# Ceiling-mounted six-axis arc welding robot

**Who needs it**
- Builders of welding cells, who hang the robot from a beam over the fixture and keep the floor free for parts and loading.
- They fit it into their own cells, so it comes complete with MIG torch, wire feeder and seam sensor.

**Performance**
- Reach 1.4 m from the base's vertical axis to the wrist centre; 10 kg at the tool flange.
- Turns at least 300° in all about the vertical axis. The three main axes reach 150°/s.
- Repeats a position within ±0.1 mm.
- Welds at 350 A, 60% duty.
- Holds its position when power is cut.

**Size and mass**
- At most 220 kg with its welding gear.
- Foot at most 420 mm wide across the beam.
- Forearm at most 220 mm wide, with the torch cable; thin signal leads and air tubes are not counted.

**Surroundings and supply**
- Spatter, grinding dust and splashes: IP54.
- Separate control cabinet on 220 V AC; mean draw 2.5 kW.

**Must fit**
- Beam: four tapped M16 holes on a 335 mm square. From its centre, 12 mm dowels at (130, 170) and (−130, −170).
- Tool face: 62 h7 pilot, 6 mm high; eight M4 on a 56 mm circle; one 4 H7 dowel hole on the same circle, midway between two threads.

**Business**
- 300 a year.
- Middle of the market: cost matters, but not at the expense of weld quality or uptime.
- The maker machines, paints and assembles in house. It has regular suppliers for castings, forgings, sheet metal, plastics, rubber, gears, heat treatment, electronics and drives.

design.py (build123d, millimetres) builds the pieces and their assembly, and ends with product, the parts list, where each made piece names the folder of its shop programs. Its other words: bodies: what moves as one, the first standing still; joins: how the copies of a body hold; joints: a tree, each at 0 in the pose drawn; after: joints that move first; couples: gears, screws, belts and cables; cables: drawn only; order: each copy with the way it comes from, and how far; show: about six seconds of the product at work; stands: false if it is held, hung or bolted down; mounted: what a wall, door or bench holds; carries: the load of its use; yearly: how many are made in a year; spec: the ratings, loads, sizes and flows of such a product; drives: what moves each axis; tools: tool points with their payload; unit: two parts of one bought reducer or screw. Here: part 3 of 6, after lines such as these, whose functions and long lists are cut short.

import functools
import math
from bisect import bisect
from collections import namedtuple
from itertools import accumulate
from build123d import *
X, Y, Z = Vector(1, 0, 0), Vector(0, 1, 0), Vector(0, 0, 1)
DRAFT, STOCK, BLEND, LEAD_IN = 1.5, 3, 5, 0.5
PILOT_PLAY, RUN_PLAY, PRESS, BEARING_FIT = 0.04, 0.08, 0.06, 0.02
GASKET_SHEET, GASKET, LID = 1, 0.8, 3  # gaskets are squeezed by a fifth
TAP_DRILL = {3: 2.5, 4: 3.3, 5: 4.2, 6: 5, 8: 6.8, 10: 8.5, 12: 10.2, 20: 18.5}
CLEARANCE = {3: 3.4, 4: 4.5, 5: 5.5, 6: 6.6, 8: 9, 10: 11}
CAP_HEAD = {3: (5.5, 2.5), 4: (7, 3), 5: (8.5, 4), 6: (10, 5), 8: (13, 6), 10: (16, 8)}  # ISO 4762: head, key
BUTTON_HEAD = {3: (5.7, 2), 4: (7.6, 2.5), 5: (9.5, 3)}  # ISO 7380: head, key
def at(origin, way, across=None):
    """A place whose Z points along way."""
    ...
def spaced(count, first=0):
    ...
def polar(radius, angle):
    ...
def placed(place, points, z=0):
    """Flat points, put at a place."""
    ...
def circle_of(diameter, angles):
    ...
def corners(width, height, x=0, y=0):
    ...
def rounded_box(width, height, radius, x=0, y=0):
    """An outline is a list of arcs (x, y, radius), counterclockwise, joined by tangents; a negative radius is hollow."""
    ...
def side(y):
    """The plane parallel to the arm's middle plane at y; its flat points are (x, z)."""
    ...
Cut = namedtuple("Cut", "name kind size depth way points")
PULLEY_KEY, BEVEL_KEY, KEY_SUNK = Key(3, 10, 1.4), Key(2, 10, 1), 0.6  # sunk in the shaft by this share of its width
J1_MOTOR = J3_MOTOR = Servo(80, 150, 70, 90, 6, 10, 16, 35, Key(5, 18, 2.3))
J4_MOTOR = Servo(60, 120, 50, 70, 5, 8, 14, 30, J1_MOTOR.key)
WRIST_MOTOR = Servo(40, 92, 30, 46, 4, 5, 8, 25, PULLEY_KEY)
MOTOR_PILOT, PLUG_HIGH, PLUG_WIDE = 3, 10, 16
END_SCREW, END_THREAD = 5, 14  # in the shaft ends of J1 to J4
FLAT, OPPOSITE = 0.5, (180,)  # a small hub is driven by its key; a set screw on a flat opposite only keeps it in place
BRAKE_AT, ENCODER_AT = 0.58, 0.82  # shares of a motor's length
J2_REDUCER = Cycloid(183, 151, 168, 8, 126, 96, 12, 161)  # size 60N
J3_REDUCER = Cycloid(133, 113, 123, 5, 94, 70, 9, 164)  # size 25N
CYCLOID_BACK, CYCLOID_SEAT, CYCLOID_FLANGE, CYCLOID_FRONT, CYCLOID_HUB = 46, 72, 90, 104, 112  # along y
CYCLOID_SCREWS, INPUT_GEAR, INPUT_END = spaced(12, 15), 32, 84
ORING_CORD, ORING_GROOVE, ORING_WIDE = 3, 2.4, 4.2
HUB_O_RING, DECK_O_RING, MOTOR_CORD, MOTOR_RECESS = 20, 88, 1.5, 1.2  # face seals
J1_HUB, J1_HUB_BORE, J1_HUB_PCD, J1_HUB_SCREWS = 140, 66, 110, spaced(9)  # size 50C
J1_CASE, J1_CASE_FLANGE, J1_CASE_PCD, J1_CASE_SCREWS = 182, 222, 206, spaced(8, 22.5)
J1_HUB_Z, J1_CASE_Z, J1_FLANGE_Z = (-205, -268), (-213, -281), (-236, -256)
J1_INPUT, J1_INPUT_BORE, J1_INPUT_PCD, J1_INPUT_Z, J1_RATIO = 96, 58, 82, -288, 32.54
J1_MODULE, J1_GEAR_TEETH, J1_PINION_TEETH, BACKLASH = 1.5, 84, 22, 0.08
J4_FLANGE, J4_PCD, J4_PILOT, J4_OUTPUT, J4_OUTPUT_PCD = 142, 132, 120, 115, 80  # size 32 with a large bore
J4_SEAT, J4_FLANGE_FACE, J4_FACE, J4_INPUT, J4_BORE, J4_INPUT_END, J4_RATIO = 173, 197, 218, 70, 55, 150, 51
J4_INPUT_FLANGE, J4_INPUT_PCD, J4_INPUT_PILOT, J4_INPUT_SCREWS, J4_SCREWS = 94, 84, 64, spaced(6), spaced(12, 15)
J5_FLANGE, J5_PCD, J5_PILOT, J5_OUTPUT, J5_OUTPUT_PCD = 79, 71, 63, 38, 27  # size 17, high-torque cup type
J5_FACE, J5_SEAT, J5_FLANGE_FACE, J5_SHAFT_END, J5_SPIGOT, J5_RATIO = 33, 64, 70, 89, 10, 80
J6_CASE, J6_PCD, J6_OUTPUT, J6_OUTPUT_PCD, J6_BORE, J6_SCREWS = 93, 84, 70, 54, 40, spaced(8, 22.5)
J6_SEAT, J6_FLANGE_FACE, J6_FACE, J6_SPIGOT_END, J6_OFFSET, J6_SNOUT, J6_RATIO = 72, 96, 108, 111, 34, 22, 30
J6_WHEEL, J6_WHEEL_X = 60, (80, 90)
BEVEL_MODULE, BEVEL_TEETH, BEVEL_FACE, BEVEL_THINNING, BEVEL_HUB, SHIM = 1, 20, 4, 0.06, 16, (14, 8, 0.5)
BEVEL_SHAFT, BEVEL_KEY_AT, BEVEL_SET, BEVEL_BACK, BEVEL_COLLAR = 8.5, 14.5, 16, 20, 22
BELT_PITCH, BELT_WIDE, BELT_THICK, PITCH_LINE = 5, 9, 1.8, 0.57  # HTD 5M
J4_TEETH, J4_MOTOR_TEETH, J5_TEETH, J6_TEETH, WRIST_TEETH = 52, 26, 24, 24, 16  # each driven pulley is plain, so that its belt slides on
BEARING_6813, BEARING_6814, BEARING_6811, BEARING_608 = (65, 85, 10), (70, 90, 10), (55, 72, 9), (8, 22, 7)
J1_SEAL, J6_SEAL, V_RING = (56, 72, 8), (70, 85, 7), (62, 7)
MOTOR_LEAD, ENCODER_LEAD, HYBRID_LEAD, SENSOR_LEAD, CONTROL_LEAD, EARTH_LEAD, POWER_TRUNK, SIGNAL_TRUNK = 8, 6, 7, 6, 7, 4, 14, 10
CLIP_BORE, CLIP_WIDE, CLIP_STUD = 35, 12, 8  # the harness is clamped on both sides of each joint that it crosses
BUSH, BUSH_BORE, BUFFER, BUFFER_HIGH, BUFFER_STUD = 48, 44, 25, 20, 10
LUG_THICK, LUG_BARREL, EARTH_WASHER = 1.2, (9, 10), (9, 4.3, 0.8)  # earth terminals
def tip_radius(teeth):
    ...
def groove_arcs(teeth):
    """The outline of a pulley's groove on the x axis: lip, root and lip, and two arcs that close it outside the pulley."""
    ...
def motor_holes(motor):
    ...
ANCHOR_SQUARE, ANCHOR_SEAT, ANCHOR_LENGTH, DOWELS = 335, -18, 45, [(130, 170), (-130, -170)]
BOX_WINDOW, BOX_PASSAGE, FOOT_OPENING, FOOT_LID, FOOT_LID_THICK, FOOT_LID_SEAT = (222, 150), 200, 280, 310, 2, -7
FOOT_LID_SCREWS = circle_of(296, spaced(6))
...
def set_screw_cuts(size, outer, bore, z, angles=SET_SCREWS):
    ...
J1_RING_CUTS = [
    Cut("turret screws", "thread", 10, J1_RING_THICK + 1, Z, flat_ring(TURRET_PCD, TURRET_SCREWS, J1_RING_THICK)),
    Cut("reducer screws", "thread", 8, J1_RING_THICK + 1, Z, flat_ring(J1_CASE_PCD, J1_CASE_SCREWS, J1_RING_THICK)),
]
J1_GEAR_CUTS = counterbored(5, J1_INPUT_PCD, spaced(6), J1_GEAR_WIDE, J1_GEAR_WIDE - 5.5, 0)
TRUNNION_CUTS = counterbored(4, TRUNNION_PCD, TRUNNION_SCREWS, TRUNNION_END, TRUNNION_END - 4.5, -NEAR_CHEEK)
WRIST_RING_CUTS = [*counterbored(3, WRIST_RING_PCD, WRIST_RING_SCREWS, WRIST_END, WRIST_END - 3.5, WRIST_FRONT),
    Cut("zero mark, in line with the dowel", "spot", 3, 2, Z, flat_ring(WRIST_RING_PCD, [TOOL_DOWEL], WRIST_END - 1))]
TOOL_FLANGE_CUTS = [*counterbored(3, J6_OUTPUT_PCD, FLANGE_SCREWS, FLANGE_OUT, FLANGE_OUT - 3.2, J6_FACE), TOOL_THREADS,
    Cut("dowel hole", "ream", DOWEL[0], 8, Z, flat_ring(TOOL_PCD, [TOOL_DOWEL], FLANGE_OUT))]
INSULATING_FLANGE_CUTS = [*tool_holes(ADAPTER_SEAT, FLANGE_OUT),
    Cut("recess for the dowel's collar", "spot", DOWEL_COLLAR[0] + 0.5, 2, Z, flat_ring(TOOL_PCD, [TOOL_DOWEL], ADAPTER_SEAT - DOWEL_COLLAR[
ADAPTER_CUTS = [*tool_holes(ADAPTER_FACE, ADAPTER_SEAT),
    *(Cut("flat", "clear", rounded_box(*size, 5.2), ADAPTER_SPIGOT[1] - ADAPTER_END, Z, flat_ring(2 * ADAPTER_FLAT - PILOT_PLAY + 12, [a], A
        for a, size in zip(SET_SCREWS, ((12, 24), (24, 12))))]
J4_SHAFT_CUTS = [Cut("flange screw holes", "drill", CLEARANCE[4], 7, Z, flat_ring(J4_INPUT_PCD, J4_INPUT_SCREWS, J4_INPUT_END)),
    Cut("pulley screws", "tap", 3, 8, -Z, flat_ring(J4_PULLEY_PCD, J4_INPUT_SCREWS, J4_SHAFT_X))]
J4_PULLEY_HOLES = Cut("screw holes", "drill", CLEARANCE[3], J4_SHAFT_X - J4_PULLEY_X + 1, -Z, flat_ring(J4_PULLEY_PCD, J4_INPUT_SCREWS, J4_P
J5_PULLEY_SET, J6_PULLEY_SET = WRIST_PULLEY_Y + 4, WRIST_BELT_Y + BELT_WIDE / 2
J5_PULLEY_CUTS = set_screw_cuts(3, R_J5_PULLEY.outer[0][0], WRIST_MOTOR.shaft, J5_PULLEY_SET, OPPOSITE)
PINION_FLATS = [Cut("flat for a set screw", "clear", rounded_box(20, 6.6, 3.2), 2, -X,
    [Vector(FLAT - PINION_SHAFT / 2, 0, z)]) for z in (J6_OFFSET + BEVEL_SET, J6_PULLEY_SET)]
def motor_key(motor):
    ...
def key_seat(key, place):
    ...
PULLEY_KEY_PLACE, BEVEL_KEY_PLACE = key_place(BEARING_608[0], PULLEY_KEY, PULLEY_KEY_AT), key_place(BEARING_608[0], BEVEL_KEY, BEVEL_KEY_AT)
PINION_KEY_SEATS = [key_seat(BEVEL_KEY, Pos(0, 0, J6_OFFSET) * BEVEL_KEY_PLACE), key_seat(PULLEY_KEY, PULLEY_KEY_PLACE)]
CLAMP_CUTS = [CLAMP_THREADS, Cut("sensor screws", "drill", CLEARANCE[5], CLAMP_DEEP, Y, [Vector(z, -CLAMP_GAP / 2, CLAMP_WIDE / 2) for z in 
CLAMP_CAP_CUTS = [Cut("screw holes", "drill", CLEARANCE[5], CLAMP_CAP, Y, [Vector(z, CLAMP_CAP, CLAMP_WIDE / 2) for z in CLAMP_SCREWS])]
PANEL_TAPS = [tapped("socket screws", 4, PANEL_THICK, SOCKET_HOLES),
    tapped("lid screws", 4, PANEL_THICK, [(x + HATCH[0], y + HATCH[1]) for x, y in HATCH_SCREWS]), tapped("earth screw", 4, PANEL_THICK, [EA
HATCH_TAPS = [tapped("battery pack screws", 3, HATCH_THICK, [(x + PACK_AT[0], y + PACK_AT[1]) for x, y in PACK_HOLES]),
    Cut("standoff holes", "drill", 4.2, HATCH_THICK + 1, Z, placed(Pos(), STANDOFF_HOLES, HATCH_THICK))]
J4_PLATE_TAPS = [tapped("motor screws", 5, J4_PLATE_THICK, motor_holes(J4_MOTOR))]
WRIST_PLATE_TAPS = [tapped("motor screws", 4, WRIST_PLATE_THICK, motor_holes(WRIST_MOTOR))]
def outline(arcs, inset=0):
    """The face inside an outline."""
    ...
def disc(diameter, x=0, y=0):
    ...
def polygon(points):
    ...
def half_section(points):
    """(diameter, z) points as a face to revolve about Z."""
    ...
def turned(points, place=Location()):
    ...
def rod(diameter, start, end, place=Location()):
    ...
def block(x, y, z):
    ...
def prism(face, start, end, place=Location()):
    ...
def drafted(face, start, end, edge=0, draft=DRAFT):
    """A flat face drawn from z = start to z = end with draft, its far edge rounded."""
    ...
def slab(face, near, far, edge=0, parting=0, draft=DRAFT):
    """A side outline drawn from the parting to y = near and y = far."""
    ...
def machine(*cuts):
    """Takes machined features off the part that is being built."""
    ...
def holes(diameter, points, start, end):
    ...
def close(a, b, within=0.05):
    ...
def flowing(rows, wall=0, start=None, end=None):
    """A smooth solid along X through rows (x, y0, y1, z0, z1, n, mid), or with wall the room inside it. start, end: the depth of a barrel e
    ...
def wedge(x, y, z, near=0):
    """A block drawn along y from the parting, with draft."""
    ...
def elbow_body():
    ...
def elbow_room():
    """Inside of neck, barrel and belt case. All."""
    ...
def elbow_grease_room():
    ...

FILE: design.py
def make_elbow_housing():
    with BuildPart() as part:
        add(elbow_body())
        add([elbow_room(), elbow_grease_room()], mode=Mode.SUBTRACT)
        machine(*ELBOW_FAR_CUTS, *ELBOW_NEAR_CUTS, *ELBOW_FRONT_CUTS, *ELBOW_BACK_CUTS, *ELBOW_PAD_CUTS, *ELBOW_JIG_CUTS)
    return part.part


def beam_outline(inset=0):
    """Side of the forearm: a curved beam that ends in the round knuckle."""
    with BuildSketch() as sketch:
        add(outline(BEAM, inset))
        Circle(KNUCKLE - inset)
        fillet([v for v in sketch.vertices() if close(math.hypot(v.X, v.Y), KNUCKLE - inset) and v.X < KNUCKLE / 2], BEAM_BLEND + inset)
    return sketch.sketch.face()


def belt_pocket(way):
    pocket = drafted(beam_outline(POCKET_INSET), BEAM_SIDE + STOCK + 1, POCKET_FLOOR)
    return side(0) * (pocket if way < 0 else pocket.mirror(Plane.XY))


@functools.cache
def forearm_body():
    spine = [(x, -top, bottom, -half, half, n, 0) for x, top, bottom, half, n in SPINE]
    axis = at((0, 0, 0), X)
    with BuildPart() as part:
        add(slab(beam_outline(), -BEAM_SIDE - STOCK, BEAM_SIDE + STOCK, 9, 0, BEAM_DRAFT))
        add(at((0, 0, 0), Y) * flowing(spine))
        add(turned([(0, ROOT_FACE - 6), (2 * ROOT, ROOT_FACE - 2), (2 * ROOT, ROOT_FACE + 12), (2 * ROOT - 12, ROOT_FACE + 16), (0, ROOT_FACE + 16)], axis))
        lid = BOX_LID_AT.position
        add(wedge((lid.X - BOX_LID[0] / 2 - 2, lid.X + BOX_LID[0] / 2 + 2), (-BOX_LID[1] / 2 - 1, BOX_LID[1] / 2 + 1), (lid.Z - STOCK - 1, lid.Z + 12)))
        add([belt_pocket(1), belt_pocket(-1)], mode=Mode.SUBTRACT)
        # Pads on the floors of the belt pockets
        for place in (J5_MOTOR_AT, J6_MOTOR_AT):
            add(place * drafted(outline(rounded_box(WRIST_PLATE[0] + SLOT_TRAVEL, WRIST_PLATE[1], 5)), -4, 2, 0, 3))
        for way, seat in ((Y, J5_SEAT), (-Y, -J5_BEARING_Y)):
            add(at((0, 0, 0), way) * drafted(disc(J5_FLANGE + 0.6), POCKET_FLOOR - 3, seat + 2, 0, 3))
    return part.part


@functools.cache
def forearm_trough():
    """The open way of the torch cable, from the root to the fork."""
    axis, across = at((0, 0, 0), X), at((0, 0, 0), Y)
    with BuildPart() as part:
        add(prism(outline(rounded_box(2 * FORK, 130, 8, 0, TROUGH_FLOOR + 65)), HOOD_END, FORK_ROOT + 20, axis))
        add(prism(outline(rounded_box(230, 2 * FORK, 16, FORK_ROOT + 115)), -125, TROUGH_FLOOR + 130))
        add(turned([(0, ROOT_FACE - 8), (ROOT_BORE - 6, ROOT_FACE - 8), (ROOT_BORE - 6, ROOT_SCREW_SEAT + STOCK), (2 * FORK - 4, ROOT_SCREW_SEAT + STOCK),
            (2 * FORK - 4, HOOD_END + 2), (0, HOOD_END + 2)], axis))
        for face, wall in ((FORK_BOSS_Y, FORK + 1), (NEAR_BOSS_Y, -FORK - 1)):
            add(turned([(0, face), (2 * FORK_BOSS - 4, face), (2 * FORK_BOSS + 2, wall), (0, wall)], across), mode=Mode.SUBTRACT)
        add(rod(J5_PILOT - 6, J5_BEARING_Y - 3, J5_SEAT + 3, across))
    return part.part


@functools.cache
def forearm_room():
    """The motor box under the trough; it has the draft of the outside, so that its wall is even."""
    with BuildPart() as part:
        add(slab(outline(BEAM, FOREARM_WALL + 2), -BOX_ROOM, BOX_ROOM, 0, 0, BEAM_DRAFT))
        add(block((-400, FORK_ROOT - FOREARM_WALL), (-100, 100), (-200, TROUGH_FLOOR - FOREARM_WALL)), mode=Mode.INTERSECT)
        add(prism(outline(rounded_box(*BOX_WINDOW_SIZE, 12)), -16, STOCK + 2, BOX_LID_AT))
    return part.part


def make_forearm():
    with BuildPart() as part:
        add(forearm_body())
        add([forearm_trough(), forearm_room()], mode=Mode.SUBTRACT)
        machine(*FOREARM_FAR_CUTS, *FOREARM_NEAR_CUTS, J5_PILOT_BORE, *FOREARM_ROOT_CUTS, ROOT_BACK_FACE, *FOREARM_UNDER_CUTS, *FOREARM_JIG_CUTS)
    return part.part

def side_cover_cuts(way):
    """The machined features of a forearm cover whose outside looks along way: its rim, and its outside."""
    seat = SIDE_COVER_SEAT
    return ([Cut("rim", "face", (400, 170), 6, -way, [Vector(-142, -26, 0)]),
        Cut("screw holes", "drill", CLEARANCE[3], SIDE_COVER_HIGH + 1, -way, placed(Pos(), SIDE_SCREWS))],
            [Cut("screw seats", "spot", 6, 6, way, placed(Pos(way * seat), SIDE_SCREWS))])


def side_cover_body():
    return drafted(beam_outline(COVER_INSET), -2, SIDE_COVER_HIGH, 1.5, 2)


def side_cover_room():
    return drafted(beam_outline(POCKET_INSET), -2, SIDE_COVER_HIGH - SIDE_COVER_WALL, 2, 2)


def make_near_forearm_cover():
    with BuildPart() as part:
        add(side_cover_body())
        add(side_cover_room(), mode=Mode.SUBTRACT)
        for cuts in side_cover_cuts(Z):
            machine(*cuts)
    return part.part


def make_far_forearm_cover():
    with BuildPart() as part:
        add(mirror(make_near_forearm_cover(), Plane.XY, mode=Mode.PRIVATE))
    return part.part


@functools.cache
def wrist_body():
    with BuildPart() as part:
        add(slab(outline([(0, 0, WRIST_HUB), (WRIST_NECK[0] + 2, -8, 12), (WRIST_NECK[0] + 2, 8, 12)]), NEAR_CHEEK + 1, FAR_CHEEK - 1, 3))
        add(slab(disc(2 * WRIST_HUB - 4), NEAR_CHEEK - 2, FAR_CHEEK + 2))
        add(turned([(0, WRIST_NECK[0] - 2), (J6_CASE - 1, WRIST_NECK[0]), (WRIST, WRIST_NECK[1]), (WRIST, WRIST_FRONT + 2), (0, WRIST_FRONT + 5)],
            at((0, 0, 0), X)))
    return part.part


@functools.cache
def wrist_room():
    """The gap of the yoke with its bell, and the rooms of the mitre gears and the J6 reducer."""
    axis, floor, lip = at((0, 0, 0), X), J6_SEAT + STOCK, 60
    with BuildPart() as part:
        add(block((-WRIST_HUB - 2, floor + 1), YOKE, (-WRIST / 2, WRIST / 2)))
        for s in (1, -1):
            bell = outline(rounded_box(lip, lip, YOKE_BELL, floor - YOKE_BELL + lip / 2, s * (YOKE_THROAT + lip) / 2))
            add(prism(bell, -lip, lip, side(0)), mode=Mode.SUBTRACT)
        add(rod(J6_CASE - 2 * STOCK, floor, WRIST_FRONT + 8, axis))
        add(rod(J6_SNOUT - 2 * STOCK, 0, floor + 1, Pos(0, -J6_OFFSET, 0) * axis))
        add(rod(TRUNNION_PILOT - 2 * STOCK, 0, STOCK - NEAR_CHEEK, side(0)))
    return part.part


def make_wrist_housing():
    with BuildPart() as part:
        add(wrist_body())
        add(wrist_room(), mode=Mode.SUBTRACT)
        machine(*WRIST_FRONT_CUTS, *WRIST_FAR_CUTS, *WRIST_NEAR_CUTS, *WRIST_JIG_CUTS)
    return part.part


# ================================================================ turned pieces
def contour(start, steps, inside=False, nose=(LEAD_IN, LEAD_IN)):
    """The (diameter, z) points along one side of a turned piece, with a lead-in at each end and at each step that stands out."""
    way = 2 * LEAD_IN * (1 if inside else -1)
    points = [(steps[0][0] + way, start), (steps[0][0], start + LEAD_IN)]
    for (d, z), (following, _) in zip(steps, steps[1:]):
        if abs(d - following) < 2:
            points += [(d, z - 1), (following, z)] if (following > d) != inside else [(d, z), (following, z + 1)]
        elif (following > d) != inside:
            points += [(d, z), (following + way, z), (following, z + LEAD_IN)]
        else:
            points += [(d, z - LEAD_IN), (d + way, z), (following, z)]
    d, z = steps[-1]
    return points + [(d, z - nose[1]), (d + math.copysign(2 * nose[0], way), z)]


def lathe_section(shape):
    end = shape.outer[-1][1]
    inside = contour(shape.start, shape.bore, True) if shape.bore else [(0, shape.start), (0, end)]
    return half_section(contour(shape.start, shape.outer, nose=shape.nose) + inside[::-1])


def involute_half_angle(module, teeth, radius, thinning=BACKLASH):
    """Half the angle that a 20 degree tooth spans at a radius."""
    involute = lambda a: math.tan(a) - a
    pitch, pressure = module * teeth / 2, math.radians(20)
    return (math.pi * module - 2 * thinning) / (4 * pitch) + involute(pressure) - involute(math.acos(min(1, pitch * math.cos(pressure) / radius)))


def tooth_gaps(module, teeth):
    """The gaps of a spur gear with a tooth on its x axis."""
    pitch = module * teeth / 2
    root, low = pitch - 1.25 * module, max(pitch * math.cos(math.radians(20)), pitch - 0.95 * module)
    radii = [low + (pitch + 1.2 * module - low) * k / 5 for k in range(6)]
    flank = [(r, math.pi / teeth - involute_half_angle(module, teeth, r)) for r in radii]
    left, right = ([Vector(r * math.cos(a), s * r * math.sin(a)) for r, a in flank] for s in (1, -1))
    floor = Edge.make_spline([left[0], Vector(root + 0.06 * module, 0.6 * left[0].Y), Vector(root, 0), Vector(root + 0.06 * module, 0.6 * right[0].Y),
        right[0]])
    gap = Face(Wire([Edge.make_spline(left[::-1]), floor, Edge.make_spline(right), Edge.make_line(right[-1], left[-1])]))
    return [Rot(0, 0, a) * gap for a in spaced(teeth, 180 / teeth)]


def belt_grooves(teeth, start, end):
    groove = outline(groove_arcs(teeth))
    return [prism(groove, start, end, Rot(0, 0, a)) for a in spaced(teeth, 180 / teeth)]


def make_j1_ring():
    with BuildPart() as part:
        revolve(lathe_section(R_J1_RING), Axis.Z)
        machine(*J1_RING_CUTS)
    return part.part


def make_j1_gear():
    with BuildPart() as part:
        revolve(lathe_section(R_J1_GEAR), Axis.Z)
        add([prism(gap, -1, J1_GEAR_WIDE + 1) for gap in tooth_gaps(J1_MODULE, J1_GEAR_TEETH)], mode=Mode.SUBTRACT)
        machine(*J1_GEAR_CUTS)
    return part.part


def make_j1_pinion():
    with BuildPart() as part:
        revolve(lathe_section(R_J1_PINION), Axis.Z)
        add([prism(gap, J1_PINION_END - J1_PINION_WIDE - 1, J1_PINION_END + 1) for gap in tooth_gaps(J1_MODULE, J1_PINION_TEETH)], mode=Mode.SUBTRACT)
        add(keyway(J1_MOTOR.shaft, J1_MOTOR.key, 0, J1_PINION_END), mode=Mode.SUBTRACT)
    return part.part


def keyway(bore, key, start, end):
    """The keyway of a hub, to DIN 6885."""
    return block((0, bore / 2 + key.hub), (-key.wide / 2, key.wide / 2), (start, end))


def make_j1_sleeve():
    with BuildPart() as part:
        revolve(lathe_section(R_J1_SLEEVE), Axis.Z)
    return part.part


def make_stop_bush():
    with BuildPart() as part:
        revolve(lathe_section(R_STOP_BUSH), Axis.Z)
    return part.part


def make_j4_shaft():
    with BuildPart() as part:
        revolve(lathe_section(R_J4_SHAFT), Axis.Z)
        machine(*J4_SHAFT_CUTS)
    return part.part


def make_j4_pulley():
    with BuildPart() as part:
        revolve(lathe_section(R_J4_PULLEY), Axis.Z)
        add(belt_grooves(J4_TEETH, R_J4_PULLEY.start - 1, R_J4_PULLEY.outer[0][1] + 1), mode=Mode.SUBTRACT)
        machine(J4_PULLEY_HOLES)
    return part.part


def make_j4_sleeve():
    with BuildPart() as part:
        revolve(lathe_section(R_J4_SLEEVE), Axis.Z)
    return part.part


def make_j5_pulley():
    with BuildPart() as part:
        revolve(lathe_section(R_J5_PULLEY), Axis.Z)
        add(belt_grooves(J5_TEETH, R_J5_PULLEY.outer[0][1] - 1, R_J5_PULLEY.outer[1][1] + 1), mode=Mode.SUBTRACT)
        add(keyway(WRIST_MOTOR.shaft, PULLEY_KEY, R_J5_PULLEY.start, J5_SHAFT_END), mode=Mode.SUBTRACT)
        machine(*J5_PULLEY_CUTS)
    return part.part


def make_trunnion():
    with BuildPart() as part:
        revolve(lathe_section(R_TRUNNION), Axis.Z)
        machine(*TRUNNION_CUTS)
    return part.part


def make_pinion_shaft():
    with BuildPart() as part:
        revolve(lathe_section(R_PINION_SHAFT), Axis.Z)
        machine(*PINION_FLATS, *PINION_KEY_SEATS)
    return part.part


def make_wrist_ring():
    with BuildPart() as part:
        revolve(lathe_section(R_WRIST_RING), Axis.Z)
        machine(*WRIST_RING_CUTS)
    return part.part


def make_tool_flange():
    with BuildPart() as part:
        revolve(lathe_section(R_TOOL_FLANGE), Axis.Z)
        machine(*TOOL_FLANGE_CUTS)
    return part.part


def make_insulating_flange():
    with BuildPart() as part:
        revolve(lathe_section(R_INSULATING_FLANGE), Axis.Z)
        machine(*INSULATING_FLANGE_CUTS)
    return part.part


def make_torch_adapter():
    with BuildPart() as part:
        revolve(lathe_section(R_ADAPTER), Axis.Z)
        machine(*ADAPTER_CUTS)
    return part.part


def make_sensor_clamp():  # of insulating laminate, so that no welding current reaches the sensor
    with BuildPart() as part:
        with BuildSketch():
            add(outline(rounded_box(CLAMP_HIGH - CLAMP_LEG, CLAMP_DEEP - CLAMP_GAP / 2, 2, (CLAMP_HIGH + CLAMP_LEG) / 2, -(CLAMP_DEEP + CLAMP_GAP / 2) / 2)))
            add(outline(HOLDER_NOSE), mode=Mode.SUBTRACT)
        extrude(amount=CLAMP_WIDE)
        machine(*CLAMP_CUTS)
    return part.part


def make_clamp_cap():
    with BuildPart() as part:
        with BuildSketch():
            add(outline(rounded_box(2 * CLAMP_HIGH, CLAMP_CAP - CLAMP_GAP / 2, 2, 0, (CLAMP_CAP + CLAMP_GAP / 2) / 2)))
            add(outline(HOLDER_NOSE), mode=Mode.SUBTRACT)
        extrude(amount=CLAMP_WIDE)
        machine(*CLAMP_CAP_CUTS)
    return part.part


# ================================================================ flat pieces
def pierce(diameter, points):
    """Round holes in the sketch that is being drawn."""
    with Locations(*points):
        Circle(diameter / 2, mode=Mode.SUBTRACT)


def make_foot_lid():
    with BuildPart() as part:
        with BuildSketch():
            Circle(FOOT_LID / 2)
            pierce(CLEARANCE[4], FOOT_LID_SCREWS)
        extrude(amount=FOOT_LID_THICK)
    return part.part


def make_foot_gasket():
    with BuildPart() as part:
        with BuildSketch():
            Circle(FOOT_LID / 2)
            Circle(FOOT_OPENING / 2, mode=Mode.SUBTRACT)
            pierce(CLEARANCE[4], FOOT_LID_SCREWS)
        extrude(amount=GASKET_SHEET)
    return part.part


def make_connector_plate():
    with BuildPart() as part:
        with BuildSketch():
            RectangleRounded(*PANEL_SIZE, 6)
            with Locations(SOCKET):
                RectangleRounded(*SOCKET_CUTOUT, 3, mode=Mode.SUBTRACT)
            with Locations(HATCH):
                RectangleRounded(*HATCH_WINDOW, 5, mode=Mode.SUBTRACT)
            pierce(CLEARANCE[5], PANEL_SCREWS)
            pierce(WELD_SOCKET_HOLE + 0.5, [WELD_SOCKET])
            pierce(GAS_HOLE + 0.5, [GAS_FITTING])
            pierce(TUBE_HOLE + 0.5, [AIR_FITTING, VENT_FITTING])
        extrude(amount=PANEL_THICK)
        machine(*PANEL_TAPS)
    return part.part


def make_connector_gasket():
    with BuildPart() as part:
        with BuildSketch():
            RectangleRounded(*PANEL_SIZE, 6)
            RectangleRounded(*BOX_WINDOW, 12, mode=Mode.SUBTRACT)
            pierce(CLEARANCE[5], PANEL_SCREWS)
        extrude(amount=GASKET_SHEET)
    return part.part


def make_battery_lid():
    with BuildPart() as part:
        with BuildSketch():
            RectangleRounded(*HATCH_SIZE, 5)
            pierce(CLEARANCE[4], HATCH_SCREWS)
        extrude(amount=HATCH_THICK)
        machine(*HATCH_TAPS)
    return part.part


def make_battery_gasket():
    with BuildPart() as part:
        with BuildSketch():
            RectangleRounded(*HATCH_SIZE, 5)
            RectangleRounded(*HATCH_WINDOW, 5, mode=Mode.SUBTRACT)
            pierce(CLEARANCE[4], HATCH_SCREWS)
        extrude(amount=GASKET_SHEET)
    return part.part


def make_battery_board():
    with BuildPart() as part:
        with BuildSketch():
            Rectangle(*BOARD[:2])
            pierce(3.2, BOARD_HOLES)
        extrude(amount=BOARD[2])
    return part.part


def make_arm_cap():
    with BuildPart() as part:
        with BuildSketch():
            Circle(CAP / 2)
            Circle(BUSH / 2, mode=Mode.SUBTRACT)
            pierce(CLEARANCE[4], circle_of(CAP_PCD, CAP_SCREWS))
        extrude(amount=LID)
    return part.part


def make_cap_gasket():
    with BuildPart() as part:
        with BuildSketch():
            Circle(CAP / 2)
            Circle(ARM_OPENING / 2, mode=Mode.SUBTRACT)
            pierce(CLEARANCE[4], circle_of(CAP_PCD, CAP_SCREWS))
        extrude(amount=GASKET_SHEET)
    return part.part


def make_hub_ring(unit=J2_REDUCER):  # spreads the load of the hub screws on the aluminium
    with BuildPart() as part:
        with BuildSketch():
            Circle((unit.hub_pcd + HUB_RING) / 2)
            Circle((unit.hub_pcd - HUB_RING) / 2, mode=Mode.SUBTRACT)
            pierce(8.4, circle_of(unit.hub_pcd, spaced(unit.hub_screws)))
        extrude(amount=HUB_RING_THICK)
    return part.part


def make_j3_hub_ring():
    return make_hub_ring(J3_REDUCER)


def make_arm_gasket():
    with BuildPart() as part:
        with BuildSketch():
            RectangleRounded(*ARM_LID, 14)
            RectangleRounded(*ARM_WINDOW, 20, mode=Mode.SUBTRACT)
            pierce(CLEARANCE[4], ARM_LID_SCREWS)
        extrude(amount=GASKET_SHEET)
    return part.part


def make_arm_lid():
    with BuildPart() as part:
        with BuildSketch():
            RectangleRounded(*ARM_LID, 14)
            pierce(CLEARANCE[4], ARM_LID_SCREWS)
            Circle(CLEARANCE[5] / 2, mode=Mode.SUBTRACT)
        extrude(amount=LID)
    return part.part


def make_elbow_lid():
    with BuildPart() as part:
        with BuildSketch():
            add(outline(NECK_LID))
            pierce(CLEARANCE[4], NECK_SCREWS)
            pierce(GROMMET, NECK_GLANDS)
        extrude(amount=LID)
    return part.part


def make_elbow_gasket():
    with BuildPart() as part:
        with BuildSketch():
            add(outline(NECK_LID))
            add(outline(NECK_WINDOW), mode=Mode.SUBTRACT)
            pierce(CLEARANCE[4], NECK_SCREWS)
        extrude(amount=GASKET_SHEET)
    return part.part


def make_belt_cover():
    with BuildPart() as part:
        with BuildSketch():
            add(outline(BELT_CASE))
            Circle(J4_SLEEVE / 2 + 1, mode=Mode.SUBTRACT)
            pierce(CLEARANCE[4], BELT_COVER_SCREWS)
            pierce(CLEARANCE[5], [(GUIDE_Y, 0)])
        extrude(amount=LID)
    return part.part


def make_belt_gasket():
    with BuildPart() as part:
        with BuildSketch():
            add(outline(BELT_CASE))
            add(outline(BELT_CASE, BELT_CASE_RIM), mode=Mode.SUBTRACT)
            pierce(CLEARANCE[4], BELT_COVER_SCREWS)
        extrude(amount=GASKET_SHEET)
    return part.part


def make_j4_motor_plate():
    with BuildPart() as part:
        with BuildSketch():
            RectangleRounded(*J4_PLATE, 5)
            Circle((J4_MOTOR.pilot + 0.3) / 2, mode=Mode.SUBTRACT)
            with Locations(*J4_PLATE_SLOTS):
                SlotCenterToCenter(SLOT_TRAVEL, 6, mode=Mode.SUBTRACT)
        extrude(amount=J4_PLATE_THICK)
        machine(*J4_PLATE_TAPS)
    return part.part


def make_wrist_motor_plate():
    with BuildPart() as part:
        with BuildSketch():
            RectangleRounded(*WRIST_PLATE, 5)
            Circle((WRIST_MOTOR.pilot + 0.3) / 2, mode=Mode.SUBTRACT)
            with Locations(*WRIST_PLATE_SLOTS):
                SlotCenterToCenter(SLOT_TRAVEL - 1, CLEARANCE[4], mode=Mode.SUBTRACT)
        extrude(amount=WRIST_PLATE_THICK)
        machine(*WRIST_PLATE_TAPS)
    return part.part


def make_forearm_gasket():
    with BuildPart() as part:
        with BuildSketch():
            add(beam_outline(COVER_INSET))
            add(beam_outline(POCKET_INSET), mode=Mode.SUBTRACT)
            pierce(CLEARANCE[3], SIDE_SCREWS)
        extrude(amount=GASKET_SHEET)
    return part.part


def make_forearm_lid():
    with BuildPart() as part:
        with BuildSketch():
            RectangleRounded(*BOX_LID, 8)
            pierce(CLEARANCE[4], BOX_LID_SCREWS)
        extrude(amount=LID)
    return part.part


def make_forearm_lid_gasket():
    with BuildPart() as part:
        with BuildSketch():
            RectangleRounded(*BOX_LID, 8)
            RectangleRounded(*BOX_WINDOW_SIZE, 12, mode=Mode.SUBTRACT)
            pierce(CLEARANCE[4], BOX_LID_SCREWS)
        extrude(amount=GASKET_SHEET)
    return part.part


def make_feeder_bracket():
    """A channel, its back at z = 0 and its flanges toward -z."""
    wide, middle = BRACKET_Y[1] - BRACKET_Y[0], sum(BRACKET_Y) / 2
    with BuildPart() as part:
        with BuildSketch(Plane.YZ.offset(BRACKET_X[0])):
            with Locations((middle, -BRACKET_HIGH)):
                RectangleRounded(wide, 2 * BRACKET_HIGH, BRACKET_BEND + BRACKET_THICK)
                RectangleRounded(wide - 2 * BRACKET_THICK, 2 * (BRACKET_HIGH - BRACKET_THICK), BRACKET_BEND, mode=Mode.SUBTRACT)
                Rectangle(wide, BRACKET_HIGH, align=(Align.CENTER, Align.MAX), mode=Mode.SUBTRACT)
        extrude(amount=BRACKET_X[1] - BRACKET_X[0])
        for size, points in BRACKET_HOLES:
            holes(CLEARANCE[size], points, -BRACKET_THICK, 0)
    return part.part


# ================================================================ bought parts
def hexagon(across):
    return polygon(circle_of(across / math.cos(math.pi / 6), spaced(6)))


def tube(outer, bore, start, end):
    return half_section([(bore, start), (outer, start), (outer, end), (bore, end)])


def stepped(start, steps):
    """(diameter, z) points of plain steps, each (diameter, end)."""
    ends = [start, *(z for _, z in steps)]
    return [(d, z) for (d, end), begin in zip(steps, ends) for z in (begin, end)]


def plain(start, outer, bore=()):
    return half_section(stepped(start, outer) + (stepped(start, bore)[::-1] or [(0, outer[-1][1]), (0, start)]))


@functools.cache
def make_screw(standard, size, length):
    """ISO 4762 cap screw, ISO 7380 button head screw or ISO 4026 set screw."""
    tip = min(0.12 * size, 0.6)
    shank = [(0, -length), (size - 2 * tip, -length), (size, tip - length), (size, 0)]
    if standard == "ISO4762":
        (head, key), top = CAP_HEAD[size], size
        crown = [(head, 0), (head, 0.9 * top), (0.9 * head, top)]
    elif standard == "ISO7380":
        (head, key), top = BUTTON_HEAD[size], 0.55 * size
        crown = [(head, 0), (head, 0.15 * top), (0.91 * head, 0.4 * top), (0.6 * head, top)]
    else:
        key, top, crown = size / 2, 0, []
    with BuildPart() as part:
        revolve(half_section([*shank, *crown, (0, top)]), Axis.Z)
        add(prism(hexagon(key), top - (0.55 * top or 0.4 * size), top), mode=Mode.SUBTRACT)
    return part.part


def make_anchor_bolt():
    with BuildPart() as part:
        extrude(hexagon(24), 10)
        add(turned([(0, 0), (24, 0), (28, 1.5), (28, 8.5), (24, 10), (0, 10)]), mode=Mode.INTERSECT)
        add(rod(16, -ANCHOR_LENGTH, 0))
    return part.part


def make_washer(outer, bore, thick):
    with BuildPart() as part:
        revolve(tube(outer, bore, 0, thick), Axis.Z)
    return part.part


def make_tool_dowel():
    with BuildPart() as part:
        add(rod(DOWEL[0] - BEARING_FIT, ADAPTER_FACE - DOWEL[1], ADAPTER_FACE))
        chamfer(part.edges().filter_by(GeomType.CIRCLE), 0.4)
        add(rod(DOWEL_COLLAR[0], ADAPTER_SEAT - DOWEL_COLLAR[1], ADAPTER_SEAT))
    return part.part


def make_nut(size, across, thick):
    with BuildPart() as part:
        extrude(hexagon(across), thick)
        holes(size, [(0, 0)], 0, thick)
    return part.part


def raceway(bearing, balls, play=0):
    bore, outer, wide = bearing
    split = bore + 0.32 * (outer - bore) + play
    return [(split, 0.3), *([(split, 0.3 * wide), (split + 0.4 * wide, wide / 2), (split, 0.7 * wide)] if balls else []), (split, wide - 0.3)]


def make_inner_ring(bearing, balls=True):
    (bore, _, wide), line = bearing, raceway(bearing, balls)
    with BuildPart() as part:
        revolve(half_section([(bore, 0), (line[0][0], 0), *line[1:-1], (line[0][0], wide), (bore, wide)]), Axis.Z)
    return part.part


def make_outer_ring(bearing, balls=True):
    bore, outer, wide = bearing
    land = outer - 0.25 * (outer - bore)
    with BuildPart() as part:
        revolve(half_section([(land, 0.3), (land, 0), (outer, 0), (outer, wide), (land, wide), (land, wide - 0.3), *raceway(bearing, balls, 0.06)[::-1]]), Axis.Z)
    return part.part


def make_lip_seal(seal):
    bore, outer, wide = seal
    with BuildPart() as part:
        revolve(half_section([(outer, 0), (outer, wide), (outer - 3, wide), (outer - 3, 1.5), (bore + 5, 1.5), (bore + 4, wide - 1), (bore + 1, wide - 1),
            (bore, wide - 2), (bore, wide - 3), (bore + 2, 0)]), Axis.Z)
    return part.part


def make_v_ring():
    """It is stretched onto its sleeve; its lip, at z = 0, is drawn a little into the face that it runs on."""
    (outer, wide), bore = V_RING, J4_SLEEVE - 1.6
    with BuildPart() as part:
        revolve(half_section([(bore, wide), (bore, 2.5), (outer - 1, -0.2), (outer, 0.6), (bore + 3, 3), (outer, 3), (outer - 2, wide)]), Axis.Z)
    return part.part


def make_sealing_cap():
    with BuildPart() as part:
        revolve(plain(0, [(TRUNNION_PILOT, SEALING_CAP_THICK)]), Axis.Z)
        holes(TRUNNION_PILOT - 4, [(0, 0)], 1.5, SEALING_CAP_THICK)
    return part.part


def make_o_ring(bore, cord=ORING_CORD):
    with BuildPart() as part:
        Torus((bore + cord) / 2, cord / 2)
    return part.part


def o_ring_groove(pilot, z, cord=ORING_CORD):
    deep, wide = (size * cord / ORING_CORD for size in (ORING_GROOVE, ORING_WIDE))
    return turned([(pilot - 2 * deep, z - wide / 2), (pilot + 1, z - wide / 2), (pilot + 1, z + wide / 2), (pilot - 2 * deep, z + wide / 2)])


def octagon(motor, less=0):
    """The body of a motor, its corners cut back to pass the screws."""
    diagonal = motor.pcd - CAP_HEAD[motor.screw][0] - 1
    return polygon(corners(motor.frame - less, motor.frame - less)) & (Rot(0, 0, 45) * polygon(corners(diagonal - less, diagonal - less)))

def motor_plugs(motor):
    """Power plug and encoder plug: z of each, and how far its foot stands from the axis."""
    return [(-(BRAKE_AT * motor.length) + PLUG_WIDE if motor is not J4_MOTOR else -28, motor.frame / 2),
        (PLUG_WIDE / 2 + 4 - motor.length, motor.frame / 2 - 3)]


def plug(z, foot):
    return block((foot - 3, foot + PLUG_HIGH), (-PLUG_WIDE / 2, PLUG_WIDE / 2), (z - PLUG_WIDE / 2, z + PLUG_WIDE / 2))


def make_stator(motor):
    """Flange, housing and winding of a servo motor; the shaft points along +z from the flange's face."""
    end, journal = -BRAKE_AT * motor.length, motor.shaft + 4
    with BuildPart() as part:
        with BuildSketch():
            RectangleRounded(motor.frame, motor.frame, motor.frame / 10)
            pierce(CLEARANCE[motor.screw], motor_holes(motor))
        extrude(amount=-motor.flange)
        add(prism(octagon(motor), end, -motor.flange))
        add(rod(motor.pilot - PILOT_PLAY, 0, MOTOR_PILOT))
        if motor is not WRIST_MOTOR:
            add(plug(*motor_plugs(motor)[0]))
        add(turned(stepped(end, [(journal + RUN_PLAY, end + 6), (motor.frame / 2 + 1, -motor.flange - 4), (journal + RUN_PLAY, MOTOR_PILOT)]) + [(0,
            MOTOR_PILOT), (0, end)]), mode=Mode.SUBTRACT)
    return part.part


def make_brake(motor):
    start, end = -ENCODER_AT * motor.length, -BRAKE_AT * motor.length
    with BuildPart() as part:
        add(prism(octagon(motor), start, end))
        add(turned(stepped(start, [(motor.shaft + 5, end - 8), (0.6 * motor.frame + 1, end)]) + [(0, end), (0, start)]), mode=Mode.SUBTRACT)
    return part.part


def make_encoder(motor):
    start, end = -motor.length, -ENCODER_AT * motor.length
    with BuildPart() as part:
        add(prism(octagon(motor, 6), start, end))
        chamfer(part.edges().group_by(Axis.Z)[0], motor.frame / 30)
        add(rod(motor.frame / 4, start - 1, start))
        add(rod(motor.frame / 2 + 1, start + 6, end), mode=Mode.SUBTRACT)
        add(plug(*motor_plugs(motor)[1]) if motor is not WRIST_MOTOR else block((-7, 7), (-7, 7), (start - 13, start)))
    return part.part


def make_rotor(motor):
    """Code disc, brake disc, magnets and shaft."""
    brake, encoder, journal = -BRAKE_AT * motor.length, -ENCODER_AT * motor.length, motor.shaft + 4
    steps = [(motor.frame / 2, encoder - 5), (journal, brake - 6), (0.6 * motor.frame, brake - 2), (journal, brake + 7), (motor.frame / 2, -motor.flange - 5),
        (journal, MOTOR_PILOT + 1), (motor.shaft - BEARING_FIT, motor.reach)]
    with BuildPart() as part:
        revolve(plain(encoder - 7, steps), Axis.Z)
        machine(key_seat(motor.key, motor_key(motor)))
        if motor is WRIST_MOTOR:
            add(shaft_flat(motor.shaft, MOTOR_PILOT + 3, motor.reach), mode=Mode.SUBTRACT)
        else:
            holes(END_SCREW, [(0, 0)], motor.reach - END_THREAD, motor.reach)
    return part.part


def shaft_flat(shaft, start, end):
    return block((-shaft, FLAT - (shaft - BEARING_FIT) / 2), (-shaft, shaft), (start, end))


def make_key(key):
    with BuildPart() as part:
        with BuildSketch(Plane.YZ):
            SlotOverall(key.long, key.wide, rotation=90)
        extrude(amount=key.wide)
    return part.part


def make_cycloid_case(unit):
    with BuildPart() as part:
        revolve(plain(CYCLOID_BACK, [(unit.pilot - PILOT_PLAY, CYCLOID_SEAT), (unit.flange, CYCLOID_FLANGE), (unit.pilot, CYCLOID_FRONT)],
            [(unit.hub - 10, CYCLOID_BACK + 4), (unit.hub + RUN_PLAY, CYCLOID_FRONT)]), Axis.Z)
        add(o_ring_groove(unit.pilot, CYCLOID_SEAT - 8), mode=Mode.SUBTRACT)
        holes(CLEARANCE[unit.screw], circle_of(unit.pcd, CYCLOID_SCREWS), CYCLOID_SEAT, CYCLOID_FLANGE)
    return part.part


def make_cycloid_hub(unit):
    with BuildPart() as part:
        revolve(plain(CYCLOID_BACK + 4.1, [(unit.hub - PILOT_PLAY, CYCLOID_HUB)], [(INPUT_GEAR + RUN_PLAY, INPUT_END + 0.2), (14, CYCLOID_HUB)]), Axis.Z)
        holes(8, circle_of(unit.hub_pcd, spaced(unit.hub_screws)), CYCLOID_HUB - 16, CYCLOID_HUB)
    return part.part


def input_screw_seat(motor, face):
    return face + motor.reach + 10


def make_input_gear(motor, face):
    """The reducer's input gear on a motor whose flange lies at face; its teeth are inside the unit."""
    start = face + MOTOR_PILOT + 1
    with BuildPart() as part:
        revolve(plain(start, [(INPUT_GEAR, INPUT_END)],
            [(motor.shaft, face + motor.reach + 2), (CLEARANCE[END_SCREW], input_screw_seat(motor, face)), (11, INPUT_END)]), Axis.Z)
        add(keyway(motor.shaft, motor.key, start, face + motor.reach), mode=Mode.SUBTRACT)
    return part.part


def make_j1_hub():
    top, end = (-z for z in J1_HUB_Z)
    with BuildPart() as part:
        revolve(tube(J1_HUB - PILOT_PLAY, J1_HUB_BORE, top, end), Axis.Z)
        holes(10, circle_of(J1_HUB_PCD, J1_HUB_SCREWS), top, top + 20)
        holes(TAP_DRILL[6], [(J1_VENT[0], -J1_VENT[1])], top, end)
    return part.part


def make_j1_case():
    (top, end), (upper, lower) = ([-z for z in pair] for pair in (J1_CASE_Z, J1_FLANGE_Z))
    with BuildPart() as part:
        revolve(plain(top, [(J1_CASE, upper), (J1_CASE_FLANGE, lower), (J1_CASE - PILOT_PLAY, end)],
            [(J1_HUB + PILOT_PLAY, 0.1 - J1_HUB_Z[1]), (J1_INPUT + RUN_PLAY, end)]), Axis.Z)
        add(o_ring_groove(J1_CASE, -J1_O_RING), mode=Mode.SUBTRACT)
        holes(CLEARANCE[8], circle_of(J1_CASE_PCD, J1_CASE_SCREWS), upper, lower)
    return part.part


def make_j1_input():
    face = -J1_INPUT_Z
    with BuildPart() as part:
        revolve(plain(face - 48, [(J1_HUB_BORE - RUN_PLAY, 1 - J1_HUB_Z[1]), (J1_INPUT, face), (J1_GEAR_PILOT - PILOT_PLAY, face + 3)],
            [(J1_INPUT_BORE, face + 3)]), Axis.Z)
        holes(5, circle_of(J1_INPUT_PCD, spaced(6)), face - 10, face)
    return part.part


def make_j4_case():
    with BuildPart() as part:
        revolve(plain(J4_SEAT - 8, [(J4_PILOT - PILOT_PLAY, J4_SEAT), (J4_FLANGE, J4_FLANGE_FACE)],
            [(J4_INPUT + RUN_PLAY, J4_SEAT + 7), (J4_OUTPUT + PILOT_PLAY, J4_FLANGE_FACE)]), Axis.Z)
        holes(CLEARANCE[5], circle_of(J4_PCD, J4_SCREWS), J4_SEAT, J4_FLANGE_FACE)
    return part.part


def make_j4_output():
    with BuildPart() as part:
        revolve(plain(J4_SEAT + 7.1, [(J4_OUTPUT - PILOT_PLAY, J4_FACE)], [(J4_INPUT + RUN_PLAY, J4_FACE - J4_SLEEVE_SEAT), (J4_SLEEVE, J4_FACE)]), Axis.Z)
        holes(5, circle_of(J4_OUTPUT_PCD, J4_SCREWS), J4_FACE - 13, J4_FACE)
    return part.part


def make_j4_input():
    with BuildPart() as part:
        end = J4_FACE - J4_SLEEVE_SEAT - 1
        revolve(plain(J4_INPUT_END - 3, [(J4_INPUT_PILOT - PILOT_PLAY, J4_INPUT_END), (J4_INPUT_FLANGE, J4_INPUT_END + 12), (J4_INPUT - BEARING_FIT, end)],
            [(J4_BORE, end)]), Axis.Z)
        holes(4, circle_of(J4_INPUT_PCD, J4_INPUT_SCREWS), J4_INPUT_END, J4_INPUT_END + 10)
    return part.part


def make_j5_case():
    with BuildPart() as part:
        revolve(plain(FAR_CHEEK + 2, [(J5_PILOT - PILOT_PLAY, J5_SEAT), (J5_FLANGE, J5_FLANGE_FACE)],
            [(J5_OUTPUT + PILOT_PLAY, J5_SEAT - 2), (WRIST_MOTOR.shaft + RUN_PLAY, J5_FLANGE_FACE)]), Axis.Z)
        holes(CLEARANCE[4], circle_of(J5_PCD, spaced(6)), J5_SEAT, J5_FLANGE_FACE)
    return part.part


def make_j5_output():
    with BuildPart() as part:
        revolve(plain(J5_FACE - 5, [(J5_SPIGOT - BEARING_FIT, J5_FACE), (J5_OUTPUT - PILOT_PLAY, J5_SEAT - 2.05)]), Axis.Z)
        holes(30 + RUN_PLAY, [(0, 0)], J5_FACE + 11, J5_SEAT)
        holes(5, circle_of(J5_OUTPUT_PCD, spaced(6)), J5_FACE, J5_FACE + 9)
    return part.part


def make_j5_input():
    with BuildPart() as part:
        revolve(plain(J5_FACE + 11.05, [(30, J5_SEAT - 2.05), (WRIST_MOTOR.shaft - BEARING_FIT, J5_SHAFT_END)]), Axis.Z)
        add(shaft_flat(WRIST_MOTOR.shaft, J5_FLANGE_FACE + 1, J5_SHAFT_END), mode=Mode.SUBTRACT)
        machine(key_seat(PULLEY_KEY, PULLEY_KEY_PLACE))
    return part.part


def make_j6_case():
    snout = Pos(-J6_OFFSET, 0)
    with BuildPart() as part:
        revolve(plain(J6_SEAT, [(J6_CASE - PILOT_PLAY, J6_FLANGE_FACE)], [(J6_BORE, J6_WHEEL_X[0]), (J6_OUTPUT + PILOT_PLAY, J6_FLANGE_FACE)]), Axis.Z)
        add(rod(J6_SNOUT - RUN_PLAY, BEVEL_COLLAR, J6_SEAT, snout))
        add(rod(BEARING_608[0] + PILOT_PLAY, BEVEL_COLLAR, J6_WHEEL_X[1], snout), mode=Mode.SUBTRACT)
        add(snout * o_ring_groove(J6_SNOUT, J6_O_RING_X, MOTOR_CORD), mode=Mode.SUBTRACT)
        holes(CLEARANCE[3], circle_of(J6_PCD, J6_SCREWS), J6_SEAT, J6_FLANGE_FACE)
    return part.part


def make_j6_output():
    with BuildPart() as part:
        steps = [(J6_WHEEL - RUN_PLAY, J6_WHEEL_X[1]), (J6_OUTPUT - PILOT_PLAY, J6_FACE), (TOOL_BORE - PILOT_PLAY, J6_SPIGOT_END)]
        revolve(plain(J6_WHEEL_X[0] + 0.1, steps, [(J6_BORE, J6_SPIGOT_END)]), Axis.Z)
        holes(3, circle_of(J6_OUTPUT_PCD, FLANGE_SCREWS), J6_FACE - 9, J6_FACE)
    return part.part


def make_j6_input():
    with BuildPart() as part:
        revolve(plain(BEVEL_SHAFT, [(PINION_SHAFT, BEVEL_BACK + SHIM[2]), (11, BEVEL_COLLAR - 0.1), (PINION_SHAFT, J6_WHEEL_X[1] - 0.1)]), Axis.Z)
        add(shaft_flat(BEARING_608[0], BEVEL_SHAFT, BEVEL_BACK - 1), mode=Mode.SUBTRACT)
        machine(key_seat(BEVEL_KEY, BEVEL_KEY_PLACE))
    return part.part


def make_bevel(phase=0):
    """A straight mitre gear about Z, its apex at the origin."""
    teeth, cone = BEVEL_TEETH, math.pi / 4
    radius = high = BEVEL_MODULE * teeth / 2
    virtual, toe = teeth / math.cos(cone), 1 - BEVEL_FACE / math.hypot(radius, high)
    spur = BEVEL_MODULE * virtual / 2
    heel = lambda rise, across=0: Vector(radius + rise * math.cos(cone), across, high - rise * math.sin(cone))
    flank = [(h, involute_half_angle(BEVEL_MODULE, virtual, spur + max(h, -BEVEL_MODULE), BEVEL_THINNING))
        for h in (BEVEL_MODULE * k for k in (-1.5, -0.6, 0, 0.5, 1))]
    points = [heel((spur + h) * math.cos(a) - spur, s * (spur + h) * math.sin(a)) for s in (1, -1) for h, a in flank[::s]]
    tooth = Solid.make_loft([Wire.make_polygon([p * k for p in points]) for k in (1, toe)], True)
    root = heel(-1.25 * BEVEL_MODULE)
    back = heel(-2.2 * BEVEL_MODULE)
    body = [(2 * root.X * toe, root.Z * toe), (2 * root.X, root.Z), (2 * back.X, back.Z), (BEVEL_HUB, back.Z), (BEVEL_HUB, BEVEL_BACK)]
    with BuildPart() as part:
        revolve(half_section(body + stepped(root.Z * toe, [(BEARING_608[0], BEVEL_BACK)])[::-1]), Axis.Z)
        add([Rot(0, 0, a) * tooth for a in spaced(teeth, phase)])
        add(keyway(BEARING_608[0], BEVEL_KEY, 0, BEVEL_BACK), mode=Mode.SUBTRACT)
        machine(*set_screw_cuts(3, BEVEL_HUB, BEARING_608[0], BEVEL_SET, OPPOSITE))
    return part.part


def make_flanged_pulley(teeth, motor, start, hub, set_screw):
    """A stock HTD 5M pulley with its hub toward the motor."""
    tip, face = 2 * tip_radius(teeth), start + 8
    with BuildPart() as part:
        revolve(plain(start, [(motor.shaft + 4, start + 0.5), (hub, face - 1), (tip + 5, face), (tip, face + 10), (tip + 5, face + 11)],
            [(motor.shaft, face + 11)]), Axis.Z)
        add(belt_grooves(teeth, face, face + 10), mode=Mode.SUBTRACT)
        add(keyway(motor.shaft, motor.key, start, face + 11), mode=Mode.SUBTRACT)
        machine(*set_screw_cuts(3, hub, motor.shaft, set_screw, OPPOSITE))
    return part.part


def make_j6_pulley():
    """A stock HTD 5M pulley without flanges; its boss bears on the bearing's inner ring."""
    tip, end = 2 * tip_radius(J6_TEETH), WRIST_BELT_Y + BELT_WIDE + 0.5
    with BuildPart() as part:
        revolve(plain(TRUNNION_END, [(12, WRIST_BELT_Y - 0.5), (tip, end)], [(BEARING_608[0], end)]), Axis.Z)
        add([Rot(0, 0, 180 / J6_TEETH) * groove for groove in belt_grooves(J6_TEETH, TRUNNION_END, end)], mode=Mode.SUBTRACT)
        add(keyway(BEARING_608[0], PULLEY_KEY, TRUNNION_END, end), mode=Mode.SUBTRACT)
        machine(*set_screw_cuts(3, tip, BEARING_608[0], J6_PULLEY_SET, OPPOSITE))
    return part.part


def make_belt(large, small, x, y):
    """The band of a toothed belt, round a pulley at the origin and one at (x, y)."""
    wheels = [(0, 0, tip_radius(large) + 0.03), (x, y, tip_radius(small) + 0.03)]
    with BuildPart() as part:
        extrude(outline(wheels, -BELT_THICK), BELT_WIDE, Z)
        extrude(outline(wheels), BELT_WIDE, Z, mode=Mode.SUBTRACT)
    return part.part


def make_buffer():
    with BuildPart() as part:
        Cylinder(BUFFER / 2, BUFFER_HIGH, align=(Align.CENTER, Align.CENTER, Align.MIN))
        fillet(part.edges().group_by(Axis.Z)[-1], 4)
        add(rod(8, -BUFFER_STUD, 0))
    return part.part


def make_grommet(hole, bore, wall):
    """A flange outside the wall, and a lip that snaps out behind it."""
    with BuildPart() as part:
        steps = stepped(-wall - 0.5, [(hole + 4, -wall), (hole + 0.2, 0), (hole + 7, 4)])
        revolve(half_section([(bore, -wall - 3), (hole - 1, -wall - 3), *steps, (bore, 4)]), Axis.Z)
        fillet(part.edges().group_by(Axis.Z)[-1], 1.5)
    return part.part


def make_two_way_grommet():
    """Split through both ways, so that it goes round the leads once their plugs have passed the lid."""
    with BuildPart() as part:
        steps = stepped(-LID - 0.5, [(GROMMET + 3, -LID), (GROMMET + 0.2, 0), (GROMMET + 4, 4)])
        revolve(half_section([(0, -LID - 3), (GROMMET - 1, -LID - 3), *steps, (0, 4)]), Axis.Z)
        fillet(part.edges().group_by(Axis.Z)[-1], 1.5)
        for diameter, y in GROMMET_WAYS:
            holes(diameter, [(0, y)], -LID - 3, 4)
    return part.part


def make_lead_gland():
    with BuildPart() as part:
        revolve(plain(-FOREARM_WALL, [(GLAND, 18), (GLAND - 4, 21)]), Axis.Z)
        add([prism(hexagon(across), z, z + high) for across, z, high in ((24, 0, 4), (22, 9, 8))])
        holes(HYBRID_LEAD, [(0, 0)], -FOREARM_WALL, 21)
    return part.part


def make_dust_bush():
    with BuildPart() as part:
        revolve(plain(-12, [(J1_SLEEVE_BORE + 0.6, 0), (J1_SLEEVE, 4)], [(DUST_BUSH_BORE, 4)]), Axis.Z)
        fillet(part.edges().group_by(Axis.Z)[-1], 1.5)
    return part.part


def clip_eye(bore, high):
    return at((0, 0, high), X) * Solid.revolve(tube(bore + 4, bore, -CLIP_WIDE / 2, CLIP_WIDE / 2), 360, Axis.Z)


def make_harness_clip(high):
    with BuildPart() as part:
        add([rod(14, 0, high - CLIP_BORE / 2 - 0.5), clip_eye(CLIP_BORE, high)])
        holes(5, [(0, 0)], 0, 10)
    return part.part


def make_stud_clip(bore, high, size):
    with BuildPart() as part:
        add([rod(2 * size, 0, high - bore / 2 - 0.5), rod(size, -CLIP_STUD, 0), clip_eye(bore, high)])
    return part.part


def make_exit_clamp():
    (left, right), middle = EXIT_CLAMP_SCREWS, (0, 0, CLIP_BORE / 2 + 6)
    with BuildPart() as part:
        add(prism(outline([(*left, 7), middle, (*right, 7), middle]), *EXIT_CLAMP))
        add([rod(11, 0, EXIT_CLAMP[0], Pos(*p)) for p in EXIT_CLAMP_SCREWS])
        holes(CLIP_BORE, [(0, 0)], *EXIT_CLAMP)
        holes(CLEARANCE[5], EXIT_CLAMP_SCREWS, 0, EXIT_CLAMP[1])
    return part.part


def make_lead_guide():
    """Its ways are 1 wider than the strands, so that the twist of J4 runs on to the junction block's strain relief."""
    ways, half = at((0, 0, GUIDE_HIGH), X), GUIDE_WIDE / 2
    with BuildPart() as part:
        add(prism(outline(rounded_box(2 * J4_LEADS + 14, 14, 6)), -half, half, ways))
        add(rod(GUIDE_WIDE, 0, GUIDE_HIGH - 7))
        add([rod(d + 1, -half, half, ways * Pos(polar(J4_LEADS, angle)[1], 0)) for d, angle in J4_STRANDS.values()], mode=Mode.SUBTRACT)
        holes(5, [(0, 0)], 0, 10)
    return part.part


def make_cable_clip():
    eye = at((0, -CABLE_CLIP_ARM, SENSOR_LEAD / 2 + CABLE_CLIP_FOOT), X)
    with BuildPart() as part:
        add(block((-5, 5), (-CABLE_CLIP_ARM, 5), (0, CABLE_CLIP_FOOT)))
        add(rod(SENSOR_LEAD + 2 * CABLE_CLIP_FOOT - 1, -5, 5, eye))
        add(rod(SENSOR_LEAD, -5, 5, eye), mode=Mode.SUBTRACT)
        holes(CLEARANCE[4], [(0, 0)], 0, CABLE_CLIP_FOOT)
    return part.part


def make_earth_lug():
    with BuildPart() as part:
        extrude(outline([(0, 0, EARTH_WASHER[0] / 2), (LUG_BARREL[0], 0, 3)]), LUG_THICK, Z)
        add(rod(5, 0, LUG_BARREL[1], Pos(LUG_BARREL[0], 0)))
        holes(EARTH_WASHER[1], [(0, 0)], 0, LUG_THICK)
    return part.part


def make_insulator():
    high = PAD_FACE - BRACKET_THICK - FEEDER_Z[0]
    with BuildPart() as part:
        extrude(hexagon(INSULATOR), high)
        add(rod(6, -8, 0))
        holes(6, [(0, 0)], high - 11, high)
    return part.part


def make_socket():
    with BuildPart() as part:
        extrude(outline(rounded_box(PLUG_BODY[0], 113, 4)), 4)
        extrude(outline(rounded_box(*PLUG_BODY, 5)), SOCKET_HIGH)
        extrude(outline(rounded_box(34, 84, 3)), -INSERT_DEEP)
        holes(CLEARANCE[4], [(x - SOCKET[0], y - SOCKET[1]) for x, y in SOCKET_HOLES], 0, 4)
    return part.part


def make_hood():
    with BuildPart() as part:
        add(drafted(outline(rounded_box(*PLUG_BODY, 8)), SOCKET_HIGH, HOOD_HIGH, 5, 2))
    return part.part


def make_plug_lever():
    half = PLUG_BODY[0] / 2
    with BuildPart() as part:
        add(prism(outline([(27, 20, 6), (50, 30, 4), (55, 47, 4), (30, 40, 8)]), -half - 2, half + 2, at((0, 0, 0), X)))
        add(block((-half, half), (0, PLUG_BODY[1] / 2 + 2), (0, 60)), mode=Mode.SUBTRACT)
    return part.part


def make_plug_gland():
    with BuildPart() as part:
        revolve(plain(HOOD_HIGH, [(28, HOOD_HIGH + 24), (25, HOOD_HIGH + 30)]), Axis.Z)
        add([prism(hexagon(32), HOOD_HIGH + z, HOOD_HIGH + z + high) for z, high in ((0, 5), (10, 12))])
    return part.part


def make_bulkhead(size, head, high):
    with BuildPart() as part:
        revolve(plain(-BULKHEAD_DEEP, [(size, 0), (head, 8), (head - 6, high)]), Axis.Z)
        holes(size / 2, [(0, 0)], 4, high)
    return part.part


def make_vent_fitting():
    with BuildPart() as part:
        extrude(hexagon(10), 5)
        add([rod(10, 5, 18), rod(6, -6, 0)])
        holes(3, [(0, 0)], -6, 18)
    return part.part


def make_battery_pack():
    with BuildPart() as part:
        add(prism(outline(rounded_box(PACK[0], PACK[2] - 2, 7, 0, PACK[2] / 2 + 1)), -PACK[1] / 2, PACK[1] / 2, side(0)))
    return part.part


def make_pack_holder():
    with BuildPart() as part:
        extrude(outline(rounded_box(14, PACK[1] + 24, 3)), PACK_EAR)
        extrude(outline(rounded_box(PACK[0] + 4, PACK[1] + 4, 2)), 12)
        add(block((-PACK[0] / 2, PACK[0] / 2), (-PACK[1] / 2, PACK[1] / 2), (2, 12)), mode=Mode.SUBTRACT)
        holes(CLEARANCE[3], PACK_HOLES, 0, PACK_EAR)
    return part.part


def make_standoff():
    with BuildPart() as part:
        revolve(tube(4.2, 3, 0, STANDOFF_HIGH), Axis.Z)
    return part.part


def make_header():
    with BuildPart() as part:
        Box(7.4, 5.8, HEADER_HIGH, align=(Align.CENTER, Align.CENTER, Align.MIN))
    return part.part


def make_junction():
    with BuildPart() as part:
        extrude(outline(rounded_box(*JUNCTION_FLANGE[:2], 6)), JUNCTION_FLANGE[2])
        extrude(outline(rounded_box(*JUNCTION[:2], 4)), JUNCTION[2])
        holes(CLEARANCE[4], JUNCTION_HOLES, 0, JUNCTION_FLANGE[2])
        holes(4, RELIEF_SCREWS, JUNCTION[2] - 8, JUNCTION[2])
    return part.part


def make_trunk_relief():
    start = JUNCTION[2] + TRUNK_PLUG[1] + RELIEF_GAP
    ways = [*zip(TRUNK_SOCKETS, (POWER_TRUNK, SIGNAL_TRUNK)), (EARTH_WAY, EARTH_LEAD)]
    with BuildPart() as part:
        add(prism(outline([(*p, d / 2 + 5) for p, d in ways]), start, start + RELIEF_THICK))
        add([block((-3, 3), (-9, 9), (JUNCTION[2], start)), block((-5, 5), (-JUNCTION[1] / 2, -6), (JUNCTION[2], JUNCTION[2] + RELIEF_FOOT))])
        holes(CLEARANCE[4], RELIEF_SCREWS[:1], JUNCTION[2], JUNCTION[2] + RELIEF_FOOT)
        for p, d in ways:
            holes(d, [p], start, start + RELIEF_THICK)
    return part.part
